**Kick-off: six-axis arm for narrow cells**

Customers who load machines from both sides of a narrow cell want a compact six-axis robot arm that hangs from the ceiling. Their present arms swing round to change sides and hit guards or fixtures. We expect to sell 400 a year. It is a premium product: what it can do in a tight cell sells it, but cost still counts.

**Work**
- Reach 860 mm from the shoulder axis to the wrist centre; payload up to 6 kg.
- The tool must cross beneath the mount from one side to the other. The arm then stays inside a strip 500 mm wide, with its tool pointing down and the flange no more than 1,200 mm below the ceiling. Fixtures stand on both sides, so the elbow must be above the tool on either side.
- At least 320° of turn about the mount.
- At least 280°/s at the mount and shoulder, and 400°/s at the other axes.
- Tool moments: 15.2 N m on the fourth and fifth axes, 9.4 N m about the tool axis.
- Repeatability ±0.05 mm.
- Nothing may drop when power is lost.

**Fits**
- Ceiling: four M12 bolts on a 160 mm square. The ceiling plate is closed, so cables leave sideways. Mass at most 75 kg.
- Tools: four M5 on a 40 mm circle, four M4 on a 70 mm circle, two 5 H7 holes 20 and 19 mm from the centre, and a 21 mm passage for tool lines.
- Our present controller: single-phase 200 to 240 V, 2.2 kVA, six servo outputs, 24 V for brakes.

**Lines**
- 15 signal wires, two network cables and two 6 mm air tubes at 0.59 MPa must reach the forearm. No line may hang outside between the mount and there.

**Place**
- Dry indoor factory, not a cleanroom.

Processes and suppliers are open.

# The design

**Crossing the cell with the elbow up**

To keep its elbow above the tool on both sides, a two-link arm has to change its elbow over on the way. It can do that stretched straight or folded flat. Under a base 167 mm high, a shoulder hub of 92 mm radius puts its axis at least 259 mm below the ceiling. A straight arm then has its flange at 259 + 860 + 100 = 1,219 mm, which is too low. So this arm folds flat, and its forearm must lie beside the upper arm, not in line with it.

The forearm runs in the plane of the J1 axis. The upper arm lies beside it, from 97 to 203 mm off that plane. The elbow's cover reaches 83 mm from the plane, which leaves 14 mm between them.

**A crank that goes round the elbow**

A straight column from the mount to the shoulder would stand where the elbow has to pass. A C-shaped crank goes round it instead, with its leg 220 to 340 mm from J1. The shoulder axis, J2, sits 802 mm below the ceiling, and the hub's underside is at 302, so there are 500 mm between them. The elbow needs 350 + 92.5 = 442.5 mm, which leaves 57.5 under the hub. Where the crank's underside curves down into the leg, the gap to the upper arm narrows to 220 - 203 = 17.

Two equal links of 430 would need 522.5 mm, and so a crank about 80 mm longer that always hangs in the cell. So the links are 350 and 510. Folded, the flange passes at 802 - 350 + 510 + 100 = 1,062 mm.

The leg takes torsion when J1 accelerates. It is a closed box, with 12 mm walls and a 10 mm deck under the inner cover. At 395 N m its shear stress is 395,000 / (2 x 10,480 x 10), about 2 MPa clear of the hand hole. An open channel would be easier to core and reach into, but is dozens of times softer in plain torsion. Hand holes in the decks give access. The J2 drive still needs a large opening at the foot, so two 17 mm gussets carry the side walls round its corners. The stress there has still to be worked out.

**What the joints must hold**

At full stretch, with estimated link masses and the load at the flange, J2 holds 9.81 x (13.4 x 0.20 + 6.3 x 0.35 + 6.6 x 0.70 + 2.8 x 0.915 + 6 x 0.96), about 175 N m. J3 holds about 74 N m.

Repeatability calls for reducers without backlash, so every axis has a strain wave unit with a crossed roller output bearing. A toothed belt drives each one.

- **J1 and J2:** 600 W at 3,000 rpm is 1.91 N m. Times 44/30, 81 and 78% efficiency, that gives 177 N m. The peak is held to the reducer's 395.
- **J3:** 400 W through 44/26 and 51 gives 85 N m, with a peak of 255.
- **J4 and J5:** 100 W each gives 19 and 18 N m. The wrist's own weight adds about 1.5 to the tool's 15.2, so they need 16.7. The J5 reducer is rated at 17.
- **J6:** 100 W gives 14 N m against 9.4.

A 100:1 reducer would give J2 more torque. At 280°/s, though, its motor would have to turn at 46.7 x 101 x 44/30 = 6,900 rpm, and the motors stop at 6,500. At 80:1 the joint reaches 326°/s. J3 uses 50:1 for the same reason and reaches 444.

**Flat motors beside hollow reducers**

A motor in line with the J2 reducer would block the cable passage. Beside the reducer, the 88 mm motor ends at 335.5, 2 mm inside the cover. In the upper arm the 74 mm motor clears its cover by 1 mm. The 600 W motor would stick out there.

Each link centres on its reducer's pilot and is clocked by a dowel. Sixteen M5 screws on a 100 mm circle, with about 7.5 kN each and friction of 0.15, hold 900 N m at J1 and J2 against the 395 peak.

**Holding when the power goes**

J1 is vertical and carries no weight in turning, but without a brake it would coast when power is lost and could hit someone. So J1, J2 and J3 all have 3.5 N m brakes on the reducer inputs. They hold 283 N m at J1 and J2 and 178 at J3, even with a broken belt. A brake on the motor shaft is simpler, but would let the arm fall if the belt broke. That is still so at J4 to J6, where the brakes fit 40 mm motors. There is no room for them beside the reducers, so the manual must have these belts changed every two years, until life tests allow longer, and the tool propped before anyone reaches under it.

J1's brake doesn't stop the arm at once. At full stretch the masses above have 12.4 kg m² about J1. From 326°/s that is 0.5 x 12.4 x 5.69² = 201 J, so the arm still turns about 201 / 283 = 0.71 rad, or 41°. The crank and the rotors add to that.

**A wrist with an open middle**

A J6 motor behind the flange would fill the passage and add weight at the end of the arm. Both wrist motors sit in the fork instead. J5 has a flat reducer. J6 is driven across J5 by a belt and a 32:24 pair of spiral bevel gears. The wrist housing is two discs with a 33 mm gap, so tool lines enter at the J5 centre and leave through the 21 mm bore. J5 motion also turns the J6 drive, and the controller corrects for it.

**Eighteen lines through the joints**

The bundle runs through tubes in the hollow J1 to J4 reducers. At J4 nine lines have to pass. The squares of their diameters add up to 190, against 20² = 400 for the tube, so it is 47% full. The J1 tube has a 31 mm bore and is a third full.

Clips on each side of a joint let the free length twist. J2 twists its lines hardest, an estimated 650° a metre at the ends of travel. Those lines must be torsion-rated, and they are wear parts.

A box at the side of the base takes the connectors and the J1 motor, since nothing can leave through the ceiling.

**Castings and covers at 400 a year**

The crank milled from solid would start as about 155 kg of aluminium. Die casting would need large dies for few parts. The eight structural shapes are therefore sand cast in A356, with T6 treatment for those that carry the arm. They have 1 to 1.2° of draft and mostly 2 mm of stock on machined faces. Walls are 12 mm in the base's drum, the crank and the upper arm, and 6 to 8 mm in the fork.

Fourteen cover shapes are moulded in PC-ABS V0. Moulds are a heavy share of their cost at this volume, but they give the screw pockets and close seams in one step. Thermoformed skins would need separate brackets. Lids and motor plates are laser cut steel, and the tool flange is turned C45.

**Building and servicing it**

The order is:
1. Base with the J1 drive, then the crank and the J2 drive.
2. Upper arm, already joined to the elbow on the bench.
3. J4 reducer, spool and J4 motor, then the fork with its finished wrist.
4. Harness, connector box and remaining covers.

The belts of J1 to J4 encircle the harness. To change one, the lines beyond it are unplugged and drawn back, but no link comes off. At J1 to J3 the brake has to come off first, so the arm is propped before that. J1's brake leaves through the connector box, after the motor. The bevel gears have a grease nipple and an outlet plug.

**Check against the brief**

The model below still lacks J1's stop, the safety-rated limits and a short enough stop for J2 when power is lost. All three hold up its release.

- **Reach:** met, 350 + 510 = 860 mm.
- **Payload:** to be tested. With 6 kg at the flange, J2 needs an estimated 175 N m of its 177, before the cables' weight. With the load at the 15.2 N m moment limit, J2 needs about 184 at full stretch, and J3 about 83 of its 85. Held still, where friction adds nothing to the load, J2 takes 184 / (81 x 44/30) = 1.55 N m of the motor's 1.91. Slow lifting there takes more than the rated torque and must be kept short.
- **Crossing:** met. The strip is 442 mm wide with the crank on the connector box's side, and the flange passes at 1,062 mm with the elbow above it.
- **Turn about the mount:** met, 360°, of which the stop may take 40.
- **Speeds:** met by gearing, 326°/s at J1 and J2 and at least 444 elsewhere. Acceleration with full load is to be tested.
- **Tool moments:** met at J4 and J6. J5 needs an estimated 16.7 N m of its reducer's 17, so it is to be tested.
- **Repeatability:** to be tested.
- **Power loss:** met by brake torque for an arm at rest: 283 N m against 184 at J2, 178 against 83 at J3, 0.5 x 48/30 x 51 = 41 against 16.7 at J4 and J5, and 31 against 9.4 at J6. A stop from full speed is to be tested. Moving down through level at full stretch, J2 on its brake alone runs on until 283a - 175 sin a = 201, at a = 1.31 rad or 75°. The rotors and the brake's delay add to that. It is a miss, and needs a stronger brake or a lower speed there. A broken belt at J4, J5 or J6 would still release that axis. This stays open until brakes act past those belts, or the buyer agrees to rely on belt changes and propping.
- **Mass:** met, 65 kg of the 75 allowed.
- **Ceiling and tool patterns:** met, with four 13 mm holes on a 160 mm square, and at the tool M5 on 40 mm, M4 on 70, 5 mm holes at 20 and 19, and a 21 mm bore.
- **Controller:** the motors' ratings add up to 1,900 W. The draw with losses is to be tested against 2.2 kVA. All six at their ratings would need 86% efficiency at unity power factor, which is unlikely, so the draw over a cycle must be worked out and capped if it is over. The brief doesn't say whether it offers safety-rated limits, so that must be confirmed.
- **Lines:** met for routing, all inside as far as the fork. Their life isn't shown: J2's twist is beyond common torsion ratings, so suppliers must confirm it or the free length there must grow.
- **Place:** met for a dry indoor factory, with painted outer castings, plated or painted sheet and closed covers.
- **Cost:** not costed.

No axis has a hard stop. The controller alone limits travel and bars the poses in which the forearm would strike the crank or base. A fault there could drive the arm into someone, so J1 needs a mechanical stop and the other limits must be safety-rated. Both needs are missed so far. Within the 40° that the turn about the mount can spare, the stop has to take the arm's 201 J, what the crank and the rotors add, and the motor's push, from either side. Its buffer, and what the blow does to J2's bearing, have to be worked out. The limits wait for word on the controller.

design.py (build123d, millimetres) builds the pieces and their assembly, and ends with product, the parts list, where each made piece names the folder of its shop programs. Its other words: bodies: what moves as one, the first standing still; joins: how the copies of a body hold; joints: a tree, each at 0 in the pose drawn; couples: gears, screws, belts and cables; cables: drawn only; order: each copy with the way it comes from, and how far; show: about six seconds of the product at work; stands: false if it is held, hung or bolted down; mounted: what a wall, door or bench holds; carries: the load of its use; yearly: how many are made in a year; spec: the ratings, loads, sizes and flows of such a product; drives: what moves each axis; tools: tool points with their payload. Part 1 of 4:

FILE: design.py
"""Ceiling-mounted folding six-axis arm: 860 reach, 6 kg payload.

Each link is drawn at the zero pose. Base and crank: origin on the mounting face, on J1. Upper arm: origin on J2, +z toward J3.
Elbow and fork: origin on J3, -z toward the wrist. Wrist: origin on J5, -z toward the flange. The crank lies on the +y side.
"""
import math
from collections import namedtuple
from functools import cache

from build123d import *


# ---------------------------------------------------------------- axes and pose
J2_DROP, UPPER_ARM, FOREARM, HAND = 802, 350, 510, 100
POSE = {"J1": 0, "J2": 45, "J3": -85, "J4": 180, "J5": -48, "J6": 0}
TRAVEL = {"J1": 180, "J2": 180, "J3": 180, "J4": 200, "J5": 125, "J6": 360}
SPEED = {"J1": 326, "J2": 326, "J3": 444, "J4": 444, "J5": 450, "J6": 537}
WRIST_MOMENTS = {"J4": 15.2, "J5": 15.2, "J6": 9.4}  # N m that a tool may ask

# ---------------------------------------------------------------- castings and covers in general
WALL, COVER_WALL, STOCK = 12, 2.5, 2  # walls and machining stock
SEAM = 1.2  # between a cover and a cast edge
PILOT_PLAY = 0.1  # across a reducer's pilot
DRAFT = 1.2  # unmachined faces lean from the parting
LEAN = math.tan(math.radians(DRAFT))
PITCH = {3: 0.5, 4: 0.7, 5: 0.8, 6: 1, 10: 1.5, 12: 1}
CLEAR, COVER_CLEAR = {3: 3.4, 4: 4.5, 5: 5.5}, {3: 3.6, 4: 4.8}  # ISO 273 medium, and coarse for moulded holes
TOOLING_D = 6.6  # holes that hold a casting down on the mill
DOWELS, DOWEL_FIT, DOWEL_PLAY = {3: (8, 3), 5: (10, 4)}, 0.02, 0.1  # length and how far it stands proud, by diameter; tight in one hole and free in the other
MARK_W, MARK_L = 1, 8  # the lines that face each other across a joint at its zero

# ---------------------------------------------------------------- base and connector box
DRUM_R, FLANGE_HALF, FLANGE_T, BOLT_HALF, BOLT_HOLE = 91, 98, 15, 80, 13  # four M12 ceiling bolts on a 160 square
BOLT_SEAT, SEAT_CUTTER = 24, 8  # flat for an ISO 7089 washer under an ISO 4762 head
BAND_R, BAND_Z, BASE_RIM = 96, (-149, -134), -166.5
BAR_X, BAR_Z, BAR_Y, BAR_HALF = 95, -126, (-50, 73), 10
NECK_HALF, BOX_HALF, BOX_Y, BOX_Z, BOX_WALL = 67.5, 89, (100, 220), (-137, -3), 4.5
BOX_FLANGE, BOX_FOOT = 93, (87, -107)  # the front of the neck's flange, clear of the ceiling bolts; front and top of its thick foot
HATCH, HATCH_Y, HATCH_SCREWS = (150, 92), 147, (69, 39)  # the cover under the J1 belt
LID_D, LID_T = 184, 3  # lid in the mounting face
BASE_WEB = (-150, -136)
PLATE_T, CARRIER_T = 2, 3  # plates behind and in the box

# ---------------------------------------------------------------- crank
CRANK_RIM, CAP_Z, CAP_END, CRANK_UNDER = -167.5, -271, 66, -302
CRANK_IN, CRANK_OUT, HUB_R, HUB_RIM = 220, 340, 91.5, 213.5
CRANK_WAIST, WAIST_Z = 77, -610
NECK_COVER_END, UPPER_SEAM = 100, [(168, -230), (318, -284, 62), (319.5, -350)]
INNER_SEAM, INNER_Z, LOWER_SEAM, LOWER_TOP = 254, (-735, -380), 313, -637
LENS_T, LENS_HALF, LENS_IN, LENS_OUT = 8, 30, 86, 93  # a lens with square edges
# outer y, outer z, inner y, inner z, half width, outer corner radius
CRANK_ROWS = [(0, -203, 0, -302, 90.5, 29), (31, -203, 27, -302, 90.5, 29), (63, -203, 54, -302, 90, 29), (97, -203, 79, -302, 89, 29),
              (132, -203, 103, -304, 87, 29), (167, -208, 126, -311, 85, 27), (203, -221, 149, -319, 83, 25), (240, -235, 171, -327, 81, 23),
              (277, -249, 190, -334, 80, 23), (309, -267, 205, -342, 79.5, 23), (330, -296, 214, -354, 79.5, 23), (338, -332, 219, -371, 80, 23),
              *((CRANK_OUT, outer, CRANK_IN, inner, half, 23) for outer, inner, half in ((-372, -394, 80), (-416, -426, 79.5), (-462, -464, 78.5))),
              *((CRANK_OUT, z, CRANK_IN, z, half, 23) for z, half in ((-510, 77.5), (-560, CRANK_WAIST), (WAIST_Z, CRANK_WAIST), (-658, 78), (-706, 81), (-754, 86.5), (-J2_DROP, 90)))]
CRANK_CORNER = 24
DECK_T, DECK_END, HUB_RING, HAND_HOLE, HAND_HOLE_Y, HAND_HOLE_Z = 10, -648, (75, 85), 50, 215, -500  # walls that close the crank under its covers
GUSSET_X, GUSSET_Y, GUSSET_TOP, GUSSET_R = (55, 72), 300, -590, 6  # gussets inside the corners of the lower cover's opening, and the radius that they give them
CRANK_BOSSES = [(45, -242, 94), (200, -292, 87), (285, -427, 83), (285, -607, 81), (285, -802, 94)]  # y, z, x of the face

# ---------------------------------------------------------------- upper arm
ARM_R, ARM_WAIST, ARM_Y, ARM_MID, ARM_CORNER = 92.5, 80, (97, 203), 150, 20
ARM_SEAMS, ARM_RIMS, ARM_COVER_END = (114, 186), (86.5, 212.5), 73

# ---------------------------------------------------------------- elbow and collars
DOME_Y, DOME_CORNER, DOME_SEAM, DOME_FOOT, ELBOW_RIM = -82, 48, -10, -85, 85.5
NECK_R, NECK_END, NECK_BORE, NECK_FLAT, TAB_X, TAB_TOP, TAB_HALF = 70, -118, 49, 47, 62, -96, 29
NECK_BLEND = 18
J4_SEAM, COLLAR_R, FLARE_Z, COLLAR_X = -159, 77.5, (-233, -220), 67
SPOOL_D, SPOOL_BORE, SPOOL_MOUTH, SPOOL_FLANGE, SPOOL_END, SPOOL_PILOT, SPOOL_PCD = 92, 78, 89, 130, -226, 102, 116

# ---------------------------------------------------------------- fork
FORK_ROOT, FORK_X, FORK_Y, CHEEK_Y, FORK_WALL = -268, 53, 55, 47, 6
GAP_TOP, GAP_EDGE, GAP_CORNER = -434, -418, 32
SIDE_FLAT, FLAT_TOP, FLAT_HALF = 69, -338, 38
PANEL_Z, PANEL_T, SCOOP_X, SCOOP_HALF, SCOOP_END = -314, 2, 39, 43, -392
STEP_X, STEP_Z, STEP_HALF = 56.5, (-356, -334), 49  # the raised face that carries the air elbows
GUIDE_D, GUIDE_Z, GUIDE_SLIT = 20, -404, 7
GUIDE_NOTCH = (42, 13.5, 24.5, -411)  # floor, sides and top of the notches beside the guide
FORK_PADS, FORK_PAD, FORK_PAD_Y = (-360, -432, -502), (7, 14, 0.6), 51  # round the holes for the user's brackets
WINDOW, WINDOW_Z, WINDOW_Y = (30, 12), -258, 69  # the collar's window, and the face of the reference pad behind it
FORK_PLATE_Y = 46
GATE_Z, GATE_RELIEF, GATE_SUNK = -450, 10, 0.6  # a relief in each cheek takes the vestige of its cover's gate

# ---------------------------------------------------------------- wrist
DISC_R, THIN_DISC, THICK_DISC, BARREL_R, BARREL_END = 47.5, (-29, -19), (14, 45.5), 43.2, -98
TOOL_D, TOOL_BORE, TOOL_T = 80, 21, 8
GREASE_X, GREASE_Z = 22.5, -9.7  # inlet and outlet of the bevel gears' room, on the saddle
TOOL_DOWEL, J5_DOWEL = 72, 11.5  # angle of the flange's dowel and radius of the wrist's
ACCESS_D, CAP_D, CAP_Y, CAP_PCD, RING_D, RING_FLANGE, RING_PCD = 42, 86, 31, 78, 54, 74, 65
BEVEL_MODULE, BEVEL_TEETH, BEVEL_FACE, BEVEL_SPIRAL, BEVEL_PLAY, BEVEL_SHAFT, STUB_PCD = 2, (32, 24), 8, 30, 0.12, 17, 11
PINION_RELIEF, PINION_END_GAP, PINION_LEAD = (33, 2, 0.5), 1, 0.3  # diameter, width and corner radius of the groove that ends the pinion's seat; room over the shaft's end; the seat's lead-in
SHIM_T, LINER_SEAL = 0.5, (23, 30, 4)  # each bevel gear's shim is picked from 0.3 to 0.7 by the tooth contact
B6803, B6804, B6807 = (17, 26, 5), (20, 32, 7), (35, 47, 7)
PRESS, PUSH, SLIP = 0.012, 0.01, 0.03  # a ball bearing's tight seat (k5), its push fit (H6) and its sliding seat

# ---------------------------------------------------------------- drives, all
# Flanges, pilots and screw rings are those of catalogue hollow-shaft units; the input shafts' length and keyway, the dowel and post holes, and the bore of sizes 20 and 17, are made to order.
# The flexspline stands and the circular spline turns, so the input makes ratio + 1 turns for each of the output's.
Key = namedtuple("Key", "side length in_shaft in_hub")  # parallel keys and keyways to DIN 6885; a hollow shaft takes a small one
SHORT_KEY, LONG_KEY, SMALL_KEY = Key(5, 16, 3, 2.3), Key(5, 25, 3, 2.3), Key(2, 12, 1.2, 1)
Reducer = namedtuple("Reducer", "size ratio d flange length pilot pilot_h pcd screw out_d out_pcd shaft bore tail key rings grams")
R32 = Reducer(32, 80, 142, 24, 42, 110, 12, 132, 5, 115, 100, 45, 36, 50, LONG_KEY, (115, 80), 4500)
R32_FAST = R32._replace(ratio=50)
R20 = Reducer(20, 50, 90, 19, 32, 66, 9, 84, 3, 75, 62, 30, 24, 25, SMALL_KEY, (71, 50), 1380)
R17 = Reducer(17, 50, 80, 17, 30, 54, 8, 74, 3, 64, 54, 30, 24, 25, SMALL_KEY, (61,), 1000)
HOUSING_SCREWS, OUTPUT_SCREWS = 12, 16
# J5 has a flat size 20 unit: 17 N m rated, 24 on average, 39 at peaks and 69 at a brake stop.
FLAT_D, FLAT_FLANGE, FLAT_BODY_D, FLAT_BODY, FLAT_LENGTH, FLAT_PCD = 90, 6, 78, 17, 19.5, 84
FLAT_OUT, FLAT_OUT_PCD, FLAT_OUT_SCREWS, FLAT_RATIO, FLAT_RING = 44, 34, 12, 50, 58
FLAT_DOWEL_TURN, FLAT_SLOT = 45, 3.5
RING_CORD = 1.5
# The brakes of J1 to J3 stand on posts round the reducer's input shaft, so that they hold the arm without the belt.
HOLLOW_BRAKES, BRAKE_D, BRAKE_T, BRAKE_PCD, BRAKE_POST = ("J1", "J2", "J3"), 100, 17, 91, 20

Frame = namedtuple("Frame", "side pcd screw pilot shaft ear plate slots tongue key")
BIG = Frame(80, 90, 5, 70, 14, 7, (124, 84, 5), (52, 20), 54, SHORT_KEY)
SMALL = Frame(40, 46, 3, 30, 8, 8, (66, 44, 3), (28, 10), 0, SMALL_KEY)
Motor = namedtuple("Motor", "watts frame length brake pulley grams")
M600, M400, M100 = Motor(600, BIG, 88, 0, 21, 2200), Motor(400, BIG, 74, 0, 21, 1700), Motor(100, SMALL, 66, 14, 18, 450)
ENCODER_T, MOTOR_PILOT_H, MOTOR_SHOULDER, KEY_START, KEY_PLAY = 14, 2.5, 3, 0.5, 0.02
SHELF_T, SHELF_SLOT, BELT_TRAVEL = 10, 6, 5

# HTD belts: the radius and height of the belt's tooth, and the radius, depth and tip radius of the pulley's groove.
Belt = namedtuple("Belt", "pitch width face line back tooth height groove depth tip")
HTD5, HTD3, GROOVE_FLARE = Belt(5, 9, 11, 0.57, 1.6, 1.49, 2.06, 1.6, 2.2, 0.45), Belt(3, 6, 8, 0.38, 1.2, 0.87, 1.17, 1.02, 1.3, 0.25), 6
Pulley = namedtuple("Pulley", "belt teeth bore hub set_screw key", defaults=(None,))
PULLEYS = {"Large motor pulley 30": Pulley(HTD5, 30, BIG.shaft, 30, 4, BIG.key), "Large motor pulley 26": Pulley(HTD5, 26, BIG.shaft, 30, 4, BIG.key), "Small motor pulley 30": Pulley(HTD3, 30, SMALL.shaft, 22, 3, SMALL.key),
           "Joint pulley 44": Pulley(HTD5, 44, R32.shaft, 62, 4, R32.key), "Joint pulley 48": Pulley(HTD3, 48, R20.shaft, 44, 3, R20.key)}
WRIST_PULLEY = Pulley(HTD3, 48, 0, B6804[0] + PRESS, 0)
PULLEY_HUB, PULLEY_FLANGE, PULLEY_LIP = 6, 1, 2.2
Stage = namedtuple("Stage", "reducer motor driver driven belt_length web")
STAGES = {"J1": Stage(R32, M600, "Large motor pulley 30", "Joint pulley 44", 450, 12), "J2": Stage(R32, M600, "Large motor pulley 30", "Joint pulley 44", 400, 12),
          "J3": Stage(R32_FAST, M400, "Large motor pulley 26", "Joint pulley 44", 425, 12), "J4": Stage(R20, M100, "Small motor pulley 30", "Joint pulley 48", 213, 12),
          "J5": Stage(None, M100, "Small motor pulley 30", None, 366, 0), "J6": Stage(R17, M100, "Small motor pulley 30", None, 471, 0)}
TUBE_WALL, TUBE_FLANGE, TUBE_RING, RING_GRIP, BEAD, BEAD_W = 1.5, 3, 7, 4, 0.4, 2
CLIP_BORES, CLIP_T, CLIP_W, CLIP_REACH, TONGUE_PILLAR = (23, 19), 1, 12, 19, (33, -48.5)
BOARD_T, GYRO_BOARD, LAMP_BOARD, RELAY_BOARD = 1.6, (38, 26), (42, 16), (72, 72)

# ---------------------------------------------------------------- shapes that the pieces share
WAY = {"+X": (1, 0, 0), "-X": (-1, 0, 0), "+Y": (0, 1, 0), "-Y": (0, -1, 0), "+Z": (0, 0, 1), "-Z": (0, 0, -1)}
FAR = 1200


def point(axis, level, a, b):
    """The point at that level of an axis; a and b are the other two coordinates, in the order x, y, z."""
    return Vector({"X": (level, a, b), "Y": (a, level, b), "Z": (a, b, level)}[axis[-1]])


def polar(r, degrees):
    return r * math.cos(math.radians(degrees)), r * math.sin(math.radians(degrees))


def spot(side, level, a=0, b=0, out=0):
    """A place on a face that looks toward side; its x points out degrees from a toward b."""
    return Plane(point(side, level, a, b), point(side, 0, *polar(1, out)), WAY[side])


def pairs(side, level, places):
    """Spots at (a, b, out) and at their mirror images."""
    return [spot(side, level, s * a, b, out if s > 0 else 180 - out) for a, b, out in places for s in ((1, -1) if a else (1,))]


def shifted(plane, x=0, y=0, z=0):
    return Plane(plane.from_local_coords((x, y, z)), plane.x_dir, plane.z_dir)


def flipped(plane, z=0):
    """The plane at height z, turned over about its y."""
    return Plane(plane.from_local_coords((0, 0, z)), -plane.x_dir, -plane.z_dir)


def circle(plane, pcd, count, start=None):
    return [shifted(plane, *polar(pcd / 2, (180 / count if start is None else start) + 360 * k / count)) for k in range(count)]


def rounded(corners):
    """Each of the corners (a, b) or (a, b, radius) of a loop as its point, or as three points of its arc."""
    runs = []
    for before, here, after in zip([corners[-1], *corners], corners, [*corners[1:], corners[0]]):
        p, r = Vector(*here[:2]), here[2] if len(here) > 2 else 0
        u, v = (Vector(*before[:2]) - p).normalized(), (Vector(*after[:2]) - p).normalized()
        half = math.acos(u.dot(v)) / 2
        runs.append([p + u * (r / math.tan(half)), p + (u + v).normalized() * (r / math.sin(half) - r), p + v * (r / math.tan(half))] if r else [p])
    return runs


def outline(corners, place):
    """A closed wire through corners; place(a, b) gives each point in space."""
    runs = [[place(q.X, q.Y) for q in run] for run in rounded(corners)]
    edges = []
    for run, following in zip(runs, [*runs[1:], runs[0]]):
        if len(run) == 3:
            edges.append(Edge.make_three_point_arc(*run))
        if (run[-1] - following[0]).length > 1e-5:
            edges.append(Edge.make_line(run[-1], following[0]))
    return Wire(edges)


def level_of(axis, level):
    return lambda a, b: point(axis, level, a, b)


def on(plane, z=0):
    return lambda a, b: plane.from_local_coords((a, b, z))


def oblong(a0, a1, b0, b1, r=0):
    return [(a0, b0, r), (a1, b0, r), (a1, b1, r), (a0, b1, r)]


def prism(axis, low, high, corners):
    return Solid.extrude(Face(outline(corners, level_of(axis, low))), point(axis, high - low, 0, 0))


def taper(axis, *levels):
    """A ruled solid through outlines (level, corners)."""
    return Solid.make_loft([outline(corners, level_of(axis, level)) for level, corners in levels], ruled=True)


def block(x0, x1, y0, y1, z0, z1):
    return prism("Z", z0, z1, oblong(x0, x1, y0, y1))


def rod(plane, d, z0, z1, d1=None):
    base = shifted(plane, z=z0)
    return Solid.make_cone(d / 2, d1 / 2, z1 - z0, base) if d1 else Solid.make_cylinder(d / 2, z1 - z0, base)


def spun(plane, corners):
    """Corners (r, height) revolved about the plane's normal."""
    return Solid.revolve(Face(outline(corners, lambda r, h: plane.from_local_coords((r, 0, h)))), 360, Axis(plane.origin, plane.z_dir))


def joined(first, *others):
    return Compound(first.fuse(*others).solids()) if others else first


def less(first, *others):
    return Compound(first.cut(*others).solids())


def common(first, second):
    return Compound((first & second).solids())


def gabled(axis, low, high):
    """A slab between two levels of Y or Z whose faces fall away from x = 0 by the draft."""
    reach = min(150, 0.45 * (high - low) / LEAN)
    fall = reach * LEAN
    return prism("Z" if axis == "Y" else "Y", -FAR, FAR, [(-reach, low + fall), (0, low), (reach, low + fall), (reach, high - fall), (0, high), (-reach, high - fall)])


def pad(plane, w, h, r, depth):
    """A raised pad that ends on the plane, with draft all round."""
    grow = depth * 2 * LEAN
    return Solid.make_loft([outline(oblong(-w / 2 - g, w / 2 + g, -h / 2 - g, h / 2 + g, r + g), on(plane, z)) for z, g in ((-depth, grow), (0, 0))], ruled=True)


def pillow(foot, crown, corner):
    """A drafted solid between two outlines, rounded along the second."""
    solid, middle = Solid.make_loft([foot, crown], ruled=True), Face(crown).center()
    return solid.fillet(corner, min(solid.faces(), key=lambda face: (face.center() - middle).length).edges())


def sketch(corners, plane=Plane.XY):
    return Face(outline(corners, on(plane)))


# Machined features. Each stands on spots whose normal looks toward the tool.
Seat = namedtuple("Seat", "spot d high cored stock fit", defaults=(0, STOCK, False))  # round, with its floor on the spot; cored: the hole that is there, or, if negative, a spigot that stays; fit: where its lead-in lies
Flat = namedtuple("Flat", "spot w h high r stock", defaults=(10, STOCK))
Spots = namedtuple("Spots", "spots d high")  # spot faces and counterbores, with their floor on the spots
Drilled = namedtuple("Drilled", "spots d depth reamed sink", defaults=(False, 0))
Tapped = namedtuple("Tapped", "spots d depth through", defaults=(False,))


def tap_drill(holes):
    """Diameter and depth of the drilled hole, and how deep the tap goes."""
    pitch = PITCH[holes.d]
    full = holes.depth + 2 * pitch * holes.through
    return round(holes.d - pitch + 0.01, 1), full + (1.5 if holes.through else 3) * pitch, full


def machine(features):
    """Cuts the features from the part that is being built."""
    for f in features:
        if isinstance(f, Seat):
            tools = [rod(f.spot, f.d, 0, f.high)]
            if f.cored < 0:
                tools = [less(tools[0], rod(f.spot, -f.cored, -1, f.high + 1))]
            if f.fit:
                tools = [spun(f.spot, [(0, 0), (f.d / 2, 0), (f.d / 2, f.fit - 0.5), (f.d / 2 + 0.5, f.fit), (f.d / 2 + 0.5, f.high), (0, f.high)])]
        elif isinstance(f, Flat):
            tools = [Solid.extrude(sketch(oblong(-f.w / 2, f.w / 2, -f.h / 2, f.h / 2, f.r), f.spot), f.spot.z_dir * f.high)]
        elif isinstance(f, Spots):
            tools = [rod(s, f.d, 0, f.high) for s in f.spots]
        elif isinstance(f, Drilled):
            mouth = [(f.d / 2, (f.d - f.sink) / 2), (f.sink / 2, 0), (f.sink / 2, 1)] if f.sink else [(f.d / 2, 1)]
            tools = [spun(s, [(0, -f.depth), (f.d / 2, -f.depth), *mouth, (0, 1)]) for s in f.spots]
        else:
            core, deep, full = tap_drill(f)
            tools = [spun(s, [(0, -deep), (core / 2, -deep), (core / 2, -full), (f.d / 2, -full), (f.d / 2, 1), (0, 1)]) for s in f.spots]
        add(tools, mode=Mode.SUBTRACT, clean=False)


def dowel_hole(spots, d, tight=False):
    """A reamed hole that holds a dowel, or one that takes its proud end."""
    length, proud = DOWELS[d]
    return Drilled(spots, d - DOWEL_FIT, length - proud, True) if tight else Drilled(spots, d + DOWEL_PLAY, proud + 1.5, True)


def zero_mark(place):
    """A cast vee along the spot's x."""
    return Solid.extrude(Face(outline([(0, -MARK_W / 2), (1.5 * MARK_W, MARK_W), (-1.5 * MARK_W, MARK_W)], lambda y, z: place.from_local_coords((0, y, z)))), place.x_dir * MARK_L)


# A moulded cover is the part of a skin that lies in its region, less its room. It is screwed down in pockets.
Cover = namedtuple("Cover", "pull skin room region spots screw closed", defaults=((), 4, ()))
POCKET_D, POCKET_DEEP, BOSS_WALL = {3: 8.5, 4: 12}, 110, 1.8


def pocket(place, d, z0, opens):
    """A drafted pocket from height z0 upward, round, or open toward the spot's x."""
    grow = POCKET_DEEP * LEAN
    if not opens:
        return rod(place, d, z0, z0 + POCKET_DEEP, d + 2 * grow)
    slot = lambda r: [(-r, -r, r), (40, -r), (40, r), (-r, r, r)]
    return Solid.make_loft([outline(slot(d / 2), on(place, z0)), outline(slot(d / 2 + grow), on(place, z0 + POCKET_DEEP))], ruled=True)


def cover_outside(cover):
    pockets = [pocket(s, POCKET_D[cover.screw], COVER_WALL, k not in cover.closed) for k, s in enumerate(cover.spots)]
    holes = [rod(s, COVER_CLEAR[cover.screw], 0, COVER_WALL + 1) for s in cover.spots]
    return less(less(cover.skin, *pockets), *holes) if pockets else cover.skin


def cover_inside(cover):
    bosses = [pocket(s, POCKET_D[cover.screw] + 2 * BOSS_WALL, 0, k not in cover.closed) for k, s in enumerate(cover.spots)]
    return less(cover.room, *bosses) if bosses else cover.room


def moulded(cover, features=()):
    with BuildPart() as part:
        add(cover_outside(cover))
        add(cover_inside(cover), mode=Mode.SUBTRACT, clean=False)
        add(cover.region, mode=Mode.INTERSECT, clean=False)
        machine(features)
    return part.part


def roots(spots, d=17, deep=16):
    """The lugs that cover screws go into."""
    return [rod(s, d, -deep, 0.3) for s in spots]


def posts(spots, d=9):
    return [rod(s, d, -7, 1.5) for s in spots]


def cover_seats(spots, screw=4):
    return [Spots(spots, 12, 3), Tapped(spots, screw, 2 * screw + 1)]


# ---------------------------------------------------------------- where the drives sit, all
def pitch_d(pulley):
    return pulley.teeth * pulley.belt.pitch / math.pi


def tip_r(pulley):
    return round(pitch_d(pulley) / 2 - pulley.belt.line, 2)


def wheels(joint):
    stage = STAGES[joint]
    return PULLEYS[stage.driver], PULLEYS.get(stage.driven, WRIST_PULLEY)


def centres(joint):
    """The distance between the pulleys that the belt's length gives."""
    small, large = map(pitch_d, wheels(joint))
    free = STAGES[joint].belt_length - math.pi * (small + large) / 2
    return round((free + math.sqrt(free ** 2 - 2 * (large - small) ** 2)) / 4, 1)


# A reducer's seat: z toward its input, y toward its motor.
SEAT = {"J1": spot("+Z", BASE_WEB[0]), "J2": spot("+Y", 206.5, 0, -J2_DROP, 180), "J3": spot("+Y", 84.5, 0, UPPER_ARM), "J4": spot("+Z", -72, out=180),
        "J5": spot("-Y", -CHEEK_Y, 0, -FOREARM), "J6": spot("+Z", TOOL_T - HAND + R17.length)}
# The output face of each, in the frame of the link that it carries.
OUTPUT = {"J1": shifted(SEAT["J1"], z=-R32.length), "J2": spot("+Y", SEAT["J2"].origin.Y - R32.length, out=180),
          "J3": spot("+Y", SEAT["J3"].origin.Y - R32.length), "J4": shifted(SEAT["J4"], z=-R20.length)}


def teeth_start(reducer):
    return reducer.pilot_h + 1 + PULLEY_HUB + PULLEY_FLANGE


def motor_face(joint):
    """The face of the motor plate that carries the motor: z along the shaft, y away from the joint."""
    stage = STAGES[joint]
    if joint == "J5":
        return spot("-Y", -FORK_PLATE_Y, 0, centres(joint) - FOREARM)
    if joint == "J6":
        return spot("+Y", FORK_PLATE_Y, 0, centres(joint) - FOREARM, 180)
    return flipped(shifted(SEAT[joint], y=centres(joint)), teeth_start(stage.reducer) + stage.motor.pulley)


def plate_seat(joint):
    """The face that the motor plate lies on."""
    face = motor_face(joint)
    return face if joint in ("J5", "J6") else flipped(face, STAGES[joint].motor.frame.plate[2])


def plate_spots(joint):
    x, y = STAGES[joint].motor.frame.slots
    return [shifted(plate_seat(joint), a * x, b * y) for a in (1, -1) for b in (1, -1)]


def slot_spots(joint):
    """Where the screws of a large motor's plate bear: on the belt's side of the shelves, away from the harness."""
    return [flipped(s, -SHELF_T) for s in plate_spots(joint)]


def shelf_slots(joint):
    return [f for s in slot_spots(joint) for f in (Flat(s, 2 * SHELF_SLOT, 2 * SHELF_SLOT + BELT_TRAVEL, 4, SHELF_SLOT - 1, 3.5),
                                                  Flat(shifted(s, z=-SHELF_T - 2), SHELF_SLOT, SHELF_SLOT + BELT_TRAVEL, SHELF_T + 3, SHELF_SLOT / 2, SHELF_T + 2))]


def housing_dowel(r):
    """Where a reducer's housing is clocked, in its own frame."""
    return spot("+Z", 0, r.pcd / 2)


def output_dowel(r):
    """Where its output is clocked, between two screws."""
    return shifted(spot("-Z", -r.length), *polar(r.out_pcd / 2, TOOL_DOWEL if r is R17 else 180 / OUTPUT_SCREWS))


def within(plane, spots):
    """Spots of a piece, in the frame where the piece stands on that plane."""
    return [Plane(plane.location * s.location) for s in spots]


def link_dowel(joint):
    """Where the output's dowel stands in the link that it carries."""
    reducer = STAGES[joint].reducer
    return within(shifted(OUTPUT[joint], z=reducer.length), [flipped(output_dowel(reducer))])[0]


def housing_spots(joint):
    return circle(flipped(SEAT[joint]), STAGES[joint].reducer.pcd, HOUSING_SCREWS)


def web_back(joint):
    return flipped(OUTPUT[joint], -STAGES[joint].web)


def output_spots(joint):
    reducer = STAGES[joint].reducer
    return circle(web_back(joint), reducer.out_pcd, OUTPUT_SCREWS, 0)


def tube_d(reducer):
    return reducer.bore - (2 if reducer.bore > 24 else 1)


def tube_spots(joint):
    return circle(web_back(joint), tube_d(STAGES[joint].reducer) + 11, 3, 90)


def housing_cuts(joint, web):
    """The seat of a reducer's housing in a web of that thickness."""
    reducer, face = STAGES[joint].reducer, flipped(SEAT[joint])
    return [Seat(face, reducer.d + 1, 6, reducer.pilot - 2 * STOCK), Seat(shifted(face, z=-web - 1), reducer.pilot + PILOT_PLAY, web + 2, reducer.pilot - 2 * STOCK, web + 1, web + 1),
            Tapped(housing_spots(joint), reducer.screw, web, True), dowel_hole(within(SEAT[joint], [flipped(housing_dowel(reducer))]), reducer.screw)]


def shelf_tooling(joint, rows=(0,)):
    """Holes in a motor's shelves that hold the casting down for its first cut."""
    return Drilled([shifted(plate_seat(joint), x, y, 1.5) for x in (-54, 54) for y in rows], TOOLING_D, 14)


def output_cuts(joint, pilot, spot_faced=False):
    """The seat of a reducer's output: a pilot of that depth, the screw ring and its dowel, and behind it the seats of the screws and the cable tube."""
    stage, face = STAGES[joint], OUTPUT[joint]
    reducer, bore = stage.reducer, tube_d(stage.reducer)
    heads = [Spots(output_spots(joint), 2 * reducer.screw + 1, STOCK + 2)] if spot_faced else []
    return [Seat(face, reducer.out_d + PILOT_PLAY, pilot + 1, bore - 2 * STOCK, pilot, pilot), Seat(shifted(face, z=-stage.web - STOCK - 1), bore + 0.1, stage.web + STOCK + 2, bore - 2 * STOCK, stage.web + STOCK + 1),
            Drilled(circle(face, reducer.out_pcd, OUTPUT_SCREWS, 0), CLEAR[reducer.screw], stage.web + STOCK), dowel_hole([link_dowel(joint)], reducer.screw, tight=True),
            Seat(web_back(joint), reducer.out_pcd + (2 * reducer.screw + 3) * (-1 if spot_faced else 1), STOCK + 2, bore), *heads, Tapped(tube_spots(joint), 3, 6)]


# Harness clips, one on each side of every joint that the bundle passes: the face under the tab, with x toward the loop; the pillar's length; the bore that closes on the bundle there.
def on_tongue(joint, length):
    plate = plate_seat(joint)
    return spot("+Y", plate.origin.Y + BIG.plate[2] + length, TONGUE_PILLAR[0], shifted(plate, y=TONGUE_PILLAR[1]).origin.Z), length


CLIPS = {"base": (spot("+Z", -50, -52, 38, 36), 0, CLIP_BORES[0]), "crank top": (spot("-Z", web_back("J1").origin.Z - 50, CLIP_REACH, 36, 180), 50, CLIP_BORES[0]), "crank foot": (*on_tongue("J2", 35), CLIP_BORES[0]),
         "arm root": (spot("-Y", web_back("J2").origin.Y - 20, CLIP_REACH, 36, 180), 20, CLIP_BORES[0]), "arm end": (*on_tongue("J3", 35), CLIP_BORES[1]),
         "elbow": (spot("-Y", web_back("J3").origin.Y - 20, 14, 36, 90), 20, CLIP_BORES[1]), "fork": (spot("-Y", 10.5, 0, -245), 35, CLIP_BORES[1])}


def eye(name):
    place, length, bore = CLIPS[name]
    return shifted(place, CLIP_REACH, 0, bore / 2 + CLIP_T).origin


def pillar_hole(name):
    place, length, bore = CLIPS[name]
    return Tapped([shifted(place, z=-length)], 4, 7)


def board_spots(plane, size):
    return [shifted(plane, s * (size[0] / 2 - 4)) for s in (1, -1)]


# ---------------------------------------------------------------- base
SHELF = plate_seat("J1").origin.Z
LID_SPOTS = circle(Plane.XY, LID_D - 10, 4, 0)
BOX_SPOTS = pairs("+Y", BOX_Y[0], [(58, -13.5, 0), (78, -114, 0)])
BOX_DOWELS = pairs("+Y", BOX_Y[0], [(47, -13.5, 0)])
EARTH_SPOTS = [spot("+Y", BOX_Y[0] + 6, -73, -60 - 12 * k, 90) for k in range(4)]  # the supply's earth, and the straps to the box and its two plates
CORNERS = [(a * BOLT_HALF, b * BOLT_HALF) for a in (1, -1) for b in (1, -1)]


@cache
def base_body():
    """Drum, ceiling flange, band, the bars for lifting eyes, and the neck to the box, with their core prints."""
    half, side = FLANGE_HALF, FLANGE_HALF - FLANGE_HALF * LEAN + 1
    flange = common(prism("Z", -30, 30, [(-half, -side, 10), (0, -half - 1), (half, -side, 10), (half, side, 10), (0, half + 1), (-half, side, 10)]), gabled("Z", -FLANGE_T - 4, STOCK + 2))
    drum = common(spun(Plane.XY, [(0, -5), (half - 0.5, -5), (half - 0.5, -FLANGE_T - 1.5), (DRUM_R, -FLANGE_T - 5, 9), (DRUM_R, -220), (0, -220)]), gabled("Z", BASE_RIM - 14, 20))
    band = common(rod(Plane.XY, 2 * BAND_R, -220, 0), gabled("Z", BAND_Z[0] - 1, BAND_Z[1] + 1))
    top = common(rod(Plane.XY, 2 * (DRUM_R - WALL + 2), -10, 40), gabled("Z", -200, 16))
    plan = lambda front: prism("Z", -200, 20, [(-NECK_HALF, 20), (NECK_HALF, 20), (NECK_HALF, front), (BOX_HALF - 1, front + 0.5), (BOX_HALF - 1, 172), (0, 174), (1 - BOX_HALF, 172), (1 - BOX_HALF, front + 0.5), (-NECK_HALF, front)])
    neck = common(joined(plan(BOX_FLANGE), common(plan(BOX_FOOT[0]), gabled("Z", -200, BOX_FOOT[1] + 2))), gabled("Z", BOX_Z[0] - 0.5, BOX_Z[1] + 0.5))
    pads = [common(block(-35, 35, -110, -90, -FLANGE_T - 1, 1), gabled("Y", -half - 4, 0)), block(half - 5, half + 2, -35, 35, -FLANGE_T - 1, 1)]
    for s, way in ((1, "+X"), (-1, "-X")):
        bar = lambda g: [(BAR_Y[0] - BAR_HALF - g, BAR_Z - BAR_HALF - g, BAR_HALF + g), (BAR_Y[1] + g, BAR_Z - BAR_HALF - g, 2), (BAR_Y[1] + g, BAR_Z + BAR_HALF + g, 2), (BAR_Y[0] - BAR_HALF - g, BAR_Z + BAR_HALF + g, BAR_HALF + g)]
        gusset = taper("X", (s * 62, oblong(59, 67, BAR_Z, BAR_Z + BAR_HALF + 25)), (s * 88, oblong(60, 66, BAR_Z + 1, BAR_Z + BAR_HALF - 1)))
        pads += [taper("X", (s * 55, bar(1)), (s * (BAR_X + STOCK), bar(0))), gusset, pad(spot(way, s * (BAR_X + STOCK), 0, -145), 40, 26, 2, 12)]
    return joined(drum, flange, band, top, neck, *pads)


@cache
def base_hollow():  # reducer web, motor shelves and harness passage
    bore, inner = 2 * (DRUM_R - WALL), NECK_HALF - 4.5
    drum = spun(Plane.XY, [(0, 40), (bore / 2 + 8, 40), (bore / 2 + 8, STOCK + 2.5), (bore / 2, STOCK + 2.5), (bore / 2, BASE_WEB[1], 3), (R32.pilot / 2 - STOCK, BASE_WEB[1]), (R32.pilot / 2 - STOCK, BASE_WEB[0] - STOCK),
                           (bore / 2 + 1, BASE_WEB[0] - STOCK), (bore / 2 + 1, BASE_RIM - STOCK), (110, BASE_RIM - STOCK), (110, -220), (0, -220)])
    passage = joined(prism("Y", 20, 120, oblong(-inner, inner, BOX_Z[0] + 5, -19.5, 4)), block(-120, 120, BOX_Y[0], 200, -160, 20))
    shelves = [prism("X", s * 42, s * 65, [(60, SHELF - 15), (166, SHELF - SHELF_T - 1.5, 3), (166, SHELF - 2), (60, SHELF - 2)]) for s in (1, -1)]
    shelves += [block(s * 42, s * 62, 104, 166, SHELF - 3, SHELF + 1.5) for s in (1, -1)]
    clip = CLIPS["base"][0]
    lug = Solid.extrude(sketch([(7, -7, 6), (7, 7, 6), (-14, 9), (-14, 34), (-27, 10), (-20, -14)], clip), (0, 0, -12))
    first, last = EARTH_SPOTS[0].origin, EARTH_SPOTS[-1].origin
    earth_rib = prism("Y", BOX_Y[0] - 2, first.Y, oblong(first.X - 6, first.X + 6, last.Z - 6, first.Z + 6, 3))
    return less(joined(drum, passage), *shelves, lug, earth_rib)


BOLT_HOLES = Drilled([spot("+Z", 0, *p) for p in CORNERS], BOLT_HOLE, FLANGE_T + 3)
BASE_TOOLING = Drilled(circle(spot("+Z", BASE_WEB[1]), 146, 4, 0), TOOLING_D, 17)
BASE_CUTS = [
    BASE_TOOLING, Flat(spot("+Z", 0), 220, 224, 20, 0, 4), Seat(spot("+Z", -LID_T), LID_D + 0.4, 3, 2 * (DRUM_R - WALL)), Flat(spot("+Z", SHELF, 0, 136), 132, 70, 3),
    BOLT_HOLES, Tapped([shifted(s, z=-LID_T) for s in LID_SPOTS], 3, 8), *shelf_slots("J1"),
    Seat(spot("-Z", BASE_RIM), 2 * DRUM_R + 6, 4, 2 * (DRUM_R - WALL)), *housing_cuts("J1", BASE_WEB[1] - BASE_WEB[0]),
    Tapped([CLIPS["base"][0]], 4, 12, True), Tapped(BOX_SPOTS + EARTH_SPOTS, 4, 8.5), dowel_hole(BOX_DOWELS, 5, tight=True), Tapped([spot("-Y", -FLANGE_HALF - 3.5, x, -8) for x in (-25, 25)], 4, 8)]
for sign, way in ((1, "+X"), (-1, "-X")):
    BASE_CUTS += [Flat(spot(way, sign * BAR_X, 9, -137), 164, 64, 4),
                  *(Flat(spot(way, sign * NECK_HALF, y, -FLANGE_T - SEAT_CUTTER / 2), BOLT_SEAT + w, SEAT_CUTTER, 34, SEAT_CUTTER / 2, 31) for y, w in ((-BOLT_HALF - 4, SEAT_CUTTER + 8), (BOLT_HALF, SEAT_CUTTER))),
                  Tapped([spot(way, sign * BAR_X, y, BAR_Z) for y in (-50, 50)], 10, 20), Tapped([spot(way, sign * BAR_X, y, BAR_Z) for y in (-25, 25)], 5, 7),
                  Tapped([spot(way, sign * BAR_X, y, -153) for y in (-15, 15)], 3, 6)]


def cast(body, hollow, cuts):
    with BuildPart() as part:
        add(body)
        add(hollow, mode=Mode.SUBTRACT, clean=False)
        machine(cuts)
    return part.part


def make_base():
    return cast(base_body(), base_hollow(), BASE_CUTS)


BOX_LEAN = 2 / (BOX_Y[1] - BOX_Y[0])
BOX_LUG, BACK_LUG = 9, 13
BACK_SPOTS = pairs("+Y", BOX_Y[1], [(78, BOX_Z[1] - 11, 0), (78, BOX_Z[0] + 11, 0)])
BOX_SIDE = Plane((BOX_HALF, BOX_Y[0], 0), (-BOX_LEAN, 1, 0), (1, BOX_LEAN, 0))
BOX_UNDER = Plane((0, HATCH_Y, BOX_Z[0] + (HATCH_Y - BOX_Y[0]) * BOX_LEAN), (1, 0, 0), (0, BOX_LEAN, -1))
HATCH_SPOTS = [shifted(BOX_UNDER, a * HATCH_SCREWS[0], b * HATCH_SCREWS[1]) for a in (1, -1) for b in (1, -1)]
BOX_EARTH = spot("+Y", BOX_Y[0] + BOX_LUG, -78, -32)
CARRIER_SPOTS = [shifted(BOX_SIDE, y, -16) for y in (68, 98)]


def box_outline(y, inset):
    inset += (y - BOX_Y[0]) * BOX_LEAN
    return y, oblong(inset - BOX_HALF, BOX_HALF - inset, BOX_Z[0] + inset, BOX_Z[1] - inset, 4)


@cache
def box_body():
    return taper("Y", box_outline(BOX_Y[0] - 10, 0), box_outline(BOX_Y[1] + 10, 0))


@cache
def box_hollow():  # room for the J1 motor, the way to its belt, and screw lugs
    room = taper("Y", box_outline(BOX_Y[0] - 5, BOX_WALL), box_outline(BOX_Y[1] + 5, BOX_WALL))
    ears = [*BOX_SPOTS[2:], spot("+Y", BOX_Y[0], BOX_EARTH.origin.X, BOX_EARTH.origin.Z, 180)]
    lugs = [Solid.extrude(sketch([(-6, -6, 6), (14, -6), (14, 6), (-6, 6, 6)], shifted(s, z=-6)), (0, BOX_LUG + 6, 0)) for s in ears] + [rod(s, 15, -BACK_LUG, 6) for s in BACK_SPOTS]
    lugs += [prism("Y", BOX_Y[0] - 6, BOX_Y[0] + BOX_LUG, oblong(a.origin.X - s * 6, b.origin.X + s * 6, a.origin.Z - 5.5, 5, 4)) for a, b, s in zip(BOX_DOWELS, BOX_SPOTS, (1, -1))]
    window = Solid.extrude(sketch(oblong(-62, 62, -30, HATCH_Y - BOX_Y[0] - 7, 5), shifted(BOX_UNDER, z=2)), BOX_UNDER.z_dir * -10)
    return joined(less(room, *lugs), window, block(-120, 120, 60, BOX_Y[0] - STOCK, -160, 20), block(-120, 120, BOX_Y[1] + STOCK, 260, -160, 20))


BOX_CUTS = [Flat(spot("-Y", BOX_Y[0], 0, -71), 190, 150, 4, 0), Drilled([flipped(s) for s in BOX_SPOTS], CLEAR[4], BOX_LUG), dowel_hole([flipped(s) for s in BOX_DOWELS], 5),
            Tapped([flipped(BOX_EARTH, -BOX_LUG)], 4, BOX_LUG, True), Flat(spot("+Y", BOX_Y[1], 0, -71), 190, 150, 4, 0), Tapped(BACK_SPOTS, 4, BACK_LUG, True),
            Drilled(CARRIER_SPOTS, CLEAR[3], BOX_WALL + 0.1), Tapped(HATCH_SPOTS, 3, BOX_WALL, True)]


def make_box():
    return cast(box_body(), box_hollow(), BOX_CUTS)


# ---------------------------------------------------------------- crank
def crank_section(row, inset):
    outer, inner, half, corner = Vector(0, *row[:2]), Vector(0, *row[2:4]), row[4] - inset, row[5] - inset
    way, deep = (outer - inner).normalized(), (outer - inner).length - 2 * inset
    fall, slim = half * LEAN, half - (deep - 2 * corner) * LEAN
    corners = [(0, 0), (slim, fall, CRANK_CORNER - inset), (half + corner * LEAN, deep - fall, corner), (0, deep), (-half - corner * LEAN, deep - fall, corner), (-slim, fall, CRANK_CORNER - inset)]
    return outline(corners, lambda x, h: inner + way * (h + inset) + Vector(x, 0, 0))


@cache
def crank_sweep(inset=0, first=0, last=len(CRANK_ROWS)):
    return Solid.make_loft([crank_section(row, inset) for row in CRANK_ROWS[first:last]])


def keyhole(y, inset):
    """The outline of the crank's foot: the hub's circle, and flanks that run up into the waist."""
    r, waist, top = HUB_R - 0.5 - inset, CRANK_WAIST - inset, WAIST_Z + J2_DROP
    flank = (waist ** 2 + top ** 2 - r ** 2) / (2 * (r - waist))
    turn = math.degrees(math.atan2(top, waist + flank))
    at = lambda x, z: point("Y", y, x, z - J2_DROP)
    x, z = polar(r, turn)
    mx, mz = polar(flank, turn / 2)
    edges = [Edge.make_three_point_arc(at(-x, z), at(0, -r), at(x, z)), Edge.make_three_point_arc(at(x, z), at(waist + flank - mx, top - mz), at(waist, top)), Edge.make_line(at(waist, top), at(waist, top + 60)),
             Edge.make_line(at(waist, top + 60), at(-waist, top + 60)), Edge.make_line(at(-waist, top + 60), at(-waist, top)), Edge.make_three_point_arc(at(-waist, top), at(mx - waist - flank, top - mz), at(-x, z))]
    return Wire(edges)


J2_AXIS = spot("+Y", 0, 0, -J2_DROP)
CAP_SPOTS = pairs("-Z", CAP_Z, [(0, -80, 270), (79, 45, 0)])
NECK_COVER_SPOTS = pairs("+Z", -229, [(78, 83, 0)])
UPPER_SPOTS = [*pairs("+Z", -228, [(73, 119, 0)]), *pairs("+Z", -231, [(68, 182, 0)]), *pairs("+Z", -261, [(66, 265, 0)]), *pairs("+Z", -347, [(57, 328.5, 60)])]
INNER_SPOTS = pairs("-Y", INNER_SEAM, [(69, -398, 0), (67, -527, 0), (67, -632, 0), (72, -718, 0)])
LOWER_SPOTS = pairs("+Y", LOWER_SEAM, [(68, -651, 0), (75, -748, 0), (60, -857, -42)])
LAMP_PLACE = spot("+Y", LOWER_SEAM, 0, -J2_DROP - 75)
CRANK_GYRO = spot("-Y", INNER_SEAM - 4, 0, -570)
SHUT, SPLIT = 0.03, 0.01  # slope of a cover's open end: against a casting, and against another cover


def cap_region(gap=0):
    return prism("X", -150, 150, [(-150, CAP_Z + gap), (CAP_END + gap, CAP_Z + gap), (CAP_END + gap + 80 * SHUT, CAP_Z - 80), (-150, CAP_Z - 80)])


def top_region(gap=0):
    """What the neck cover and the upper cover take from the crank."""
    (knee, level), (back, bend, radius), (end, foot) = UPPER_SEAM
    return prism("X", -150, 150, [(CAP_END + 2 - gap, level - gap), (knee, level - gap, 20), (back - gap, bend - gap, radius), (end - gap + 1, foot - gap), (420, foot - gap), (420, -100), (CAP_END + 2 - gap - 130 * SHUT, -100)])


def inner_region(gap=0):
    low, high = INNER_Z[0] - gap, INNER_Z[1] + gap
    slab = prism("X", -150, 150, [(INNER_SEAM + gap, low), (INNER_SEAM + gap, high), (INNER_SEAM - 100, high + 100 * SHUT), (INNER_SEAM - 100, low - 100 * SHUT)])
    return less(slab, rod(J2_AXIS, 2 * (HUB_R + 0.5 - gap), INNER_SEAM - 110, INNER_SEAM + 10, 2 * (HUB_R + 3 - gap)))


def lower_region(gap=0):
    return prism("X", -150, 150, [(LOWER_SEAM - gap, -980), (LOWER_SEAM - gap, LOWER_TOP + gap), (LOWER_SEAM + 100, LOWER_TOP + gap + 100 * SHUT), (LOWER_SEAM + 100, -980)])


@cache
def crank_body():
    """The C between the J1 hub and the J2 foot, with its accessory bosses and the stub under the foot."""
    hub = common(rod(Plane.XY, 2 * DRUM_R, -330, -120), gabled("Z", CAP_Z - 14, CRANK_RIM + 14))
    foot = common(rod(J2_AXIS, 2 * HUB_R, 150, 380), gabled("Y", SEAT["J2"].origin.Y - 12, LOWER_SEAM + 12))
    bosses = [pad(spot(way, s * (DRUM_R + 3), 0, -176), 42, 12, 3, 10) for s, way in ((1, "+X"), (-1, "-X"))]
    bosses += [rod(spot(way, s * x, y, z), 13, -10, 0, 10) for y, z, x in CRANK_BOSSES for s, way in ((1, "+X"), (-1, "-X"))]
    stub = common(rod(spot("-Z", -J2_DROP - HUB_R, 0, 298), 20, -4, 14), gabled("Z", -J2_DROP - HUB_R - 10, 0))
    notches = [taper("X", (s * 68, oblong(71, 89, -320, -286, 6)), (s * 100, oblong(70, 90, -321, -285, 7))) for s in (1, -1)]
    return less(joined(crank_sweep(), hub, foot, stub, *bosses), *notches)


def crank_decks():
    """The walls under the upper and the inner cover that make the crank a closed box from hub to foot, with a hand hole each"""
    upper = less(common(top_region(SEAM + DECK_T), block(-160, 160, 0, 500, -400, OUTPUT["J1"].origin.Z)), rod(Plane.XY, 2 * HUB_RING[0] + 4, -300, -100), rod(spot("+Z", 0, 0, HAND_HOLE_Y), HAND_HOLE, -300, -100))
    inner = prism("X", -150, 150, [(CRANK_IN, DECK_END), (INNER_SEAM + SEAM + DECK_T, DECK_END), (INNER_SEAM + SEAM + DECK_T, INNER_Z[1] + SEAM + DECK_T, DECK_T), (CRANK_IN + 5, INNER_Z[1] + 30), (CRANK_IN, INNER_Z[1] + 30)])
    return upper, less(inner, rod(spot("+Y", 0, 0, HAND_HOLE_Z), HAND_HOLE, 200, 300))


def hub_ring():
    """The J1 hub's wall goes on round through the neck, from the reducer's web to the floor; the harness passes a window in it"""
    ring = spun(Plane.XY, oblong(*HUB_RING, CRANK_UNDER + 4.5, OUTPUT["J1"].origin.Z + 4))
    reach = prism("Y", 10, 100, [(-100, -100), (-100, CAP_Z + SEAM), (-64, CAP_Z + SEAM), (-60, CRANK_UNDER), (60, CRANK_UNDER), (64, CAP_Z + SEAM), (100, CAP_Z + SEAM), (100, -100)])
    return less(common(ring, reach), rod(spot("+Y", 0, 0, eye("crank top").Z), 36, 0, 120))


def foot_gussets():
    """They lead the foot's two side walls into the closed leg, and round the corners of the opening behind the lower cover"""
    back, seam, top = CRANK_OUT - WALL + 2, LOWER_SEAM - SEAM, LOWER_TOP + SEAM
    corners = [(back, GUSSET_TOP), (back, top + (back - seam) * 100 * SHUT / (100 + SEAM)), (seam, top, GUSSET_R), (seam, DECK_END), (GUSSET_Y, DECK_END), (GUSSET_Y, GUSSET_TOP + GUSSET_Y - back)]
    return [prism("X", s * GUSSET_X[0], s * GUSSET_X[1], corners) for s in (1, -1)]

@cache
def crank_hollow():  # reducer webs, motor shelves, decks, gussets and cover lugs
    out, bore, seat = OUTPUT["J1"].origin.Z, DRUM_R - WALL, SEAT["J2"].origin.Y
    back, tube = web_back("J1").origin.Z - STOCK, tube_d(R32) / 2 - STOCK
    hub = spun(Plane.XY, [(0, -100), (110, -100), (110, CRANK_RIM + STOCK), (bore, CRANK_RIM + STOCK), (bore, out + 4, 3), (R32.out_d / 2 - STOCK, out + 4), (R32.out_d / 2 - STOCK, out + STOCK), (tube, out + STOCK),
                          (tube, back), (bore - 1, back, 3), (bore - 1, CAP_Z - 5), (0, CAP_Z - 5)])
    foot = spun(J2_AXIS, [(0, 150), (HUB_R + 0.3, 150), (HUB_R + 0.3, HUB_RIM - STOCK), (R32.d / 2 + 2, HUB_RIM - STOCK), (R32.d / 2 + 2, seat - STOCK), (R32.pilot / 2 - STOCK, seat - STOCK), (R32.pilot / 2 - STOCK, seat + 12.5),
                          (70, seat + 12.5), (74, HUB_RIM + 9), (HUB_R - WALL + 1, HUB_RIM + 9, 3), (HUB_R - WALL + 1, LOWER_SEAM + 5), (0, LOWER_SEAM + 5)])
    belt_way = prism("Y", HUB_RIM + 10, 260, oblong(-41, 41, -J2_DROP + 20, -J2_DROP + 110, 4))
    motor = plate_seat("J2").origin
    under, deck = motor.Y - SHELF_T - 1.5, INNER_SEAM + SEAM + DECK_T
    shelves = [prism("X", s * 43, s * 62, [(under, DECK_END + 5), (motor.Y + 1.5, DECK_END + 5), (motor.Y + 1.5, motor.Z - 48), (under - 6, motor.Z - 48), (under - 6, motor.Z - 38), (under, motor.Z - 32)]) for s in (1, -1)]
    shelves += [prism("Z", motor.Z - 11, DECK_END + 5, [(s * 58, under), (s * 70, under + 5), (s * 71, INNER_SEAM + 2), (s * 75, INNER_SEAM + 3), (s * 75, INNER_SEAM + 22), (s * 64.5, INNER_SEAM + 8), (s * 64.5, motor.Y), (s * 58, motor.Y)]) for s in (1, -1)]
    shelves += [block(-56, 56, under, deck - 2, DECK_END, DECK_END + 12)]
    spots = [*CAP_SPOTS, *NECK_COVER_SPOTS, *UPPER_SPOTS, *INNER_SPOTS, *LOWER_SPOTS, *board_spots(LAMP_PLACE, LAMP_BOARD)]
    gyro = board_spots(CRANK_GYRO, GYRO_BOARD)
    notches = [block(s * 60, s * 100, 67, 96, -320, -278) for s in (1, -1)]
    room = less(joined(crank_sweep(WALL), hub, foot, belt_way), *crank_decks(), *roots(spots[:-2]), *roots(spots[-2:], 20, 10), *notches)
    covers = [cap_region(SEAM), common(top_region(SEAM), block(-160, 160, 0, 500, -400, -90)), inner_region(SEAM), lower_region(SEAM)]
    return less(joined(room, *covers), hub_ring(), *foot_gussets(), *shelves, *posts(spots), *[rod(s, 11, -8, 1.5, 8) for s in gyro])


STUB_HOLE = Tapped([spot("-Z", -J2_DROP - HUB_R - 10, 0, 298)], 6, 9)
CRANK_TOOLING = [shelf_tooling("J2", (-6, 6)), Drilled(circle(shifted(OUTPUT["J1"], z=4), 137, 8), TOOLING_D, 19)]
CRANK_CUTS = [
    *CRANK_TOOLING, Seat(spot("+Z", CRANK_RIM), 2 * DRUM_R + 6, 4, 2 * (DRUM_R - WALL)), *output_cuts("J1", 4), *cover_seats(CAP_SPOTS), pillar_hole("crank top"),
    *cover_seats(NECK_COVER_SPOTS + UPPER_SPOTS),
    Seat(spot("-Y", HUB_RIM, 0, -J2_DROP), 2 * HUB_R + 2, 12, -R32.d, 9), *housing_cuts("J2", 12.5), *cover_seats(INNER_SPOTS),
    Spots(board_spots(CRANK_GYRO, GYRO_BOARD), 12, 3), Tapped(board_spots(CRANK_GYRO, GYRO_BOARD), 3, 7),
    *cover_seats(LOWER_SPOTS), *cover_seats(board_spots(LAMP_PLACE, LAMP_BOARD), 3), Flat(shifted(plate_seat("J2"), y=-7), 125, 102, 3), *shelf_slots("J2"),
    Tapped([spot(way, s * x, y, z) for y, z, x in CRANK_BOSSES for s, way in ((1, "+X"), (-1, "-X"))], 4, 6),
    Tapped([spot(way, s * (DRUM_R + 3), y, -176) for y in (-15, 15) for s, way in ((1, "+X"), (-1, "-X"))], 3, 6),
    STUB_HOLE]


def make_crank():
    return cast(crank_body(), crank_hollow(), CRANK_CUTS)


def cap_cover():
    def shape(inset):
        rim = lambda z, r: Wire([Edge.make_three_point_arc((-r, 0, z), (0, -r, z), (r, 0, z)), *Wire.make_polygon([(r, 0, z), (r, 140, z), (-r, 140, z), (-r, 0, z)], close=False).edges()])
        return pillow(rim(CAP_Z + 3, DRUM_R - 0.4 - inset), rim(CRANK_UNDER + inset, DRUM_R - 1.4 - inset), CRANK_CORNER - inset)
    return Cover("-Z", shape(0), shape(COVER_WALL), cap_region(), CAP_SPOTS)


@cache
def top_skin(inset):
    """The crank's back, with the neck round the J1 reducer and the hump over the harness."""
    neck = rod(Plane.XY, 2 * (DRUM_R - inset), -240, CRANK_RIM, 2 * (DRUM_R - inset - 1))
    hump = common(spun(spot("+Y", 0, 0, -252), [(0, 50), (70 - inset, 50), (70 - inset, 124, 70 - inset), (22 - inset, 216), (0, 216)]), block(-100, 100, 0, 250, -222, -150))
    return joined(crank_sweep(inset), neck, hump)


def split_region(sign):
    """One side of the seam between the neck cover and the upper cover."""
    y = NECK_COVER_END + sign * 0.3
    return common(top_region(), prism("X", -160, 160, [(y + sign * 220 * SPLIT, -400), (y + sign * 400, -400), (y + sign * 400, -90), (y - sign * 90 * SPLIT, -90)]))


def neck_cover():
    return Cover("+Z", top_skin(0), top_skin(COVER_WALL), split_region(-1), NECK_COVER_SPOTS)


def upper_cover():
    return Cover("+Z", top_skin(0), top_skin(COVER_WALL), split_region(1), UPPER_SPOTS, 4, range(6))


def inner_cover():
    return Cover("-Y", crank_sweep(), crank_sweep(COVER_WALL), inner_region(), INNER_SPOTS)


def lens_notch(gap):
    sector = lambda g: [(0, -J2_DROP - 40), *((s * x, -J2_DROP - z) for s in (1, -1) for z, x in [polar(140, LENS_HALF + 9 + g)])]
    return taper("Y", (LOWER_SEAM - 1, sector(0.1 + gap)), (LOWER_SEAM + LENS_T, sector(gap - 0.1)))


def lower_cover():
    shape = lambda inset: pillow(keyhole(LOWER_SEAM - 3, inset), keyhole(CRANK_OUT - inset, inset + 0.8), 23 - inset)
    return Cover("+Y", shape(0), shape(COVER_WALL), less(lower_region(), lens_notch(0.3)), LOWER_SPOTS)


def make_hub_cap():
    return moulded(cap_cover())


def make_neck_cover():
    return moulded(neck_cover())


def make_upper_cover():
    return moulded(upper_cover())


def make_inner_cover():
    return moulded(inner_cover())


def make_lower_cover():
    return moulded(lower_cover())


# ---------------------------------------------------------------- upper arm
J3_AXIS = spot("+Y", 0, 0, UPPER_ARM)
ARM_OUTER_SPOTS = pairs("+Y", ARM_SEAMS[1], [(0, UPPER_ARM + 83, 90), (83, 344, 0), (72, 216, 0), (74, 88, 0)])
ARM_INNER_SPOTS = pairs("-Y", ARM_SEAMS[0], [(0, -83, 270), (83, 8, 0), (71, 134, 0), (74, 262, 0)])
ARM_GYRO = spot("+Y", ARM_MID + 11, -30, 118)
ARM_BOSS = (170, 83)


def bone(y, inset):
    """The upper arm's outline: two circles and hollow flanks."""
    r, waist, half = ARM_R - inset, ARM_WAIST - inset, UPPER_ARM / 2
    flank = (waist ** 2 + half ** 2 - r ** 2) / (2 * (r - waist))
    x, z = polar(r, math.degrees(math.atan2(half, waist + flank)))
    at = level_of("Y", y)
    corners = [at(-x, z), at(0, -r), at(x, z), at(waist, half), at(x, UPPER_ARM - z), at(0, UPPER_ARM + r), at(-x, UPPER_ARM - z), at(-waist, half), at(-x, z)]
    return Wire([Edge.make_three_point_arc(*corners[k:k + 3]) for k in (0, 2, 4, 6)])


@cache
def arm_skin(inset=0):
    fall = (ARM_MID - ARM_Y[0]) * LEAN
    return joined(*(pillow(bone(ARM_MID, inset), bone(y, inset + fall), ARM_CORNER - inset) for y in (ARM_Y[0] + inset, ARM_Y[1] - inset)))


def arm_region(sign, gap=0):
    """What the outer (1) or the inner (-1) cover takes from the upper arm."""
    seam, hub = ARM_SEAMS[sign > 0] - sign * gap, 0 if sign > 0 else UPPER_ARM
    end = hub + sign * (ARM_COVER_END - gap)
    slab = prism("X", -150, 150, [(seam, end), (seam, hub + sign * 520), (seam + sign * 80, hub + sign * 520), (seam + sign * 80, end - sign * 80 * SHUT)])
    return less(slab, rod(spot("+Y" if sign > 0 else "-Y", seam, 0, hub), 2 * (ARM_R + 0.6 - gap), -5, 90, 2 * (ARM_R - 1.4 - gap)))


@cache
def arm_body():
    """A rounded slab with a barrel toward the crank at J2 and one toward the elbow at J3."""
    barrels = [rod(spot(way, ARM_MID, 0, z), 2 * ARM_R - 0.6, 1, 76, 2 * ARM_R - 3.6) for way, z in (("+Y", 0), ("-Y", UPPER_ARM))]
    bosses = [rod(spot(way, s * ARM_BOSS[1], ARM_MID, ARM_BOSS[0]), 13, -8, 0, 10) for s, way in ((1, "+X"), (-1, "-X"))]
    return less(joined(arm_skin(), *barrels, *bosses), zero_mark(spot("+X", ARM_R - 1.5, ARM_RIMS[0] - 1, UPPER_ARM)))
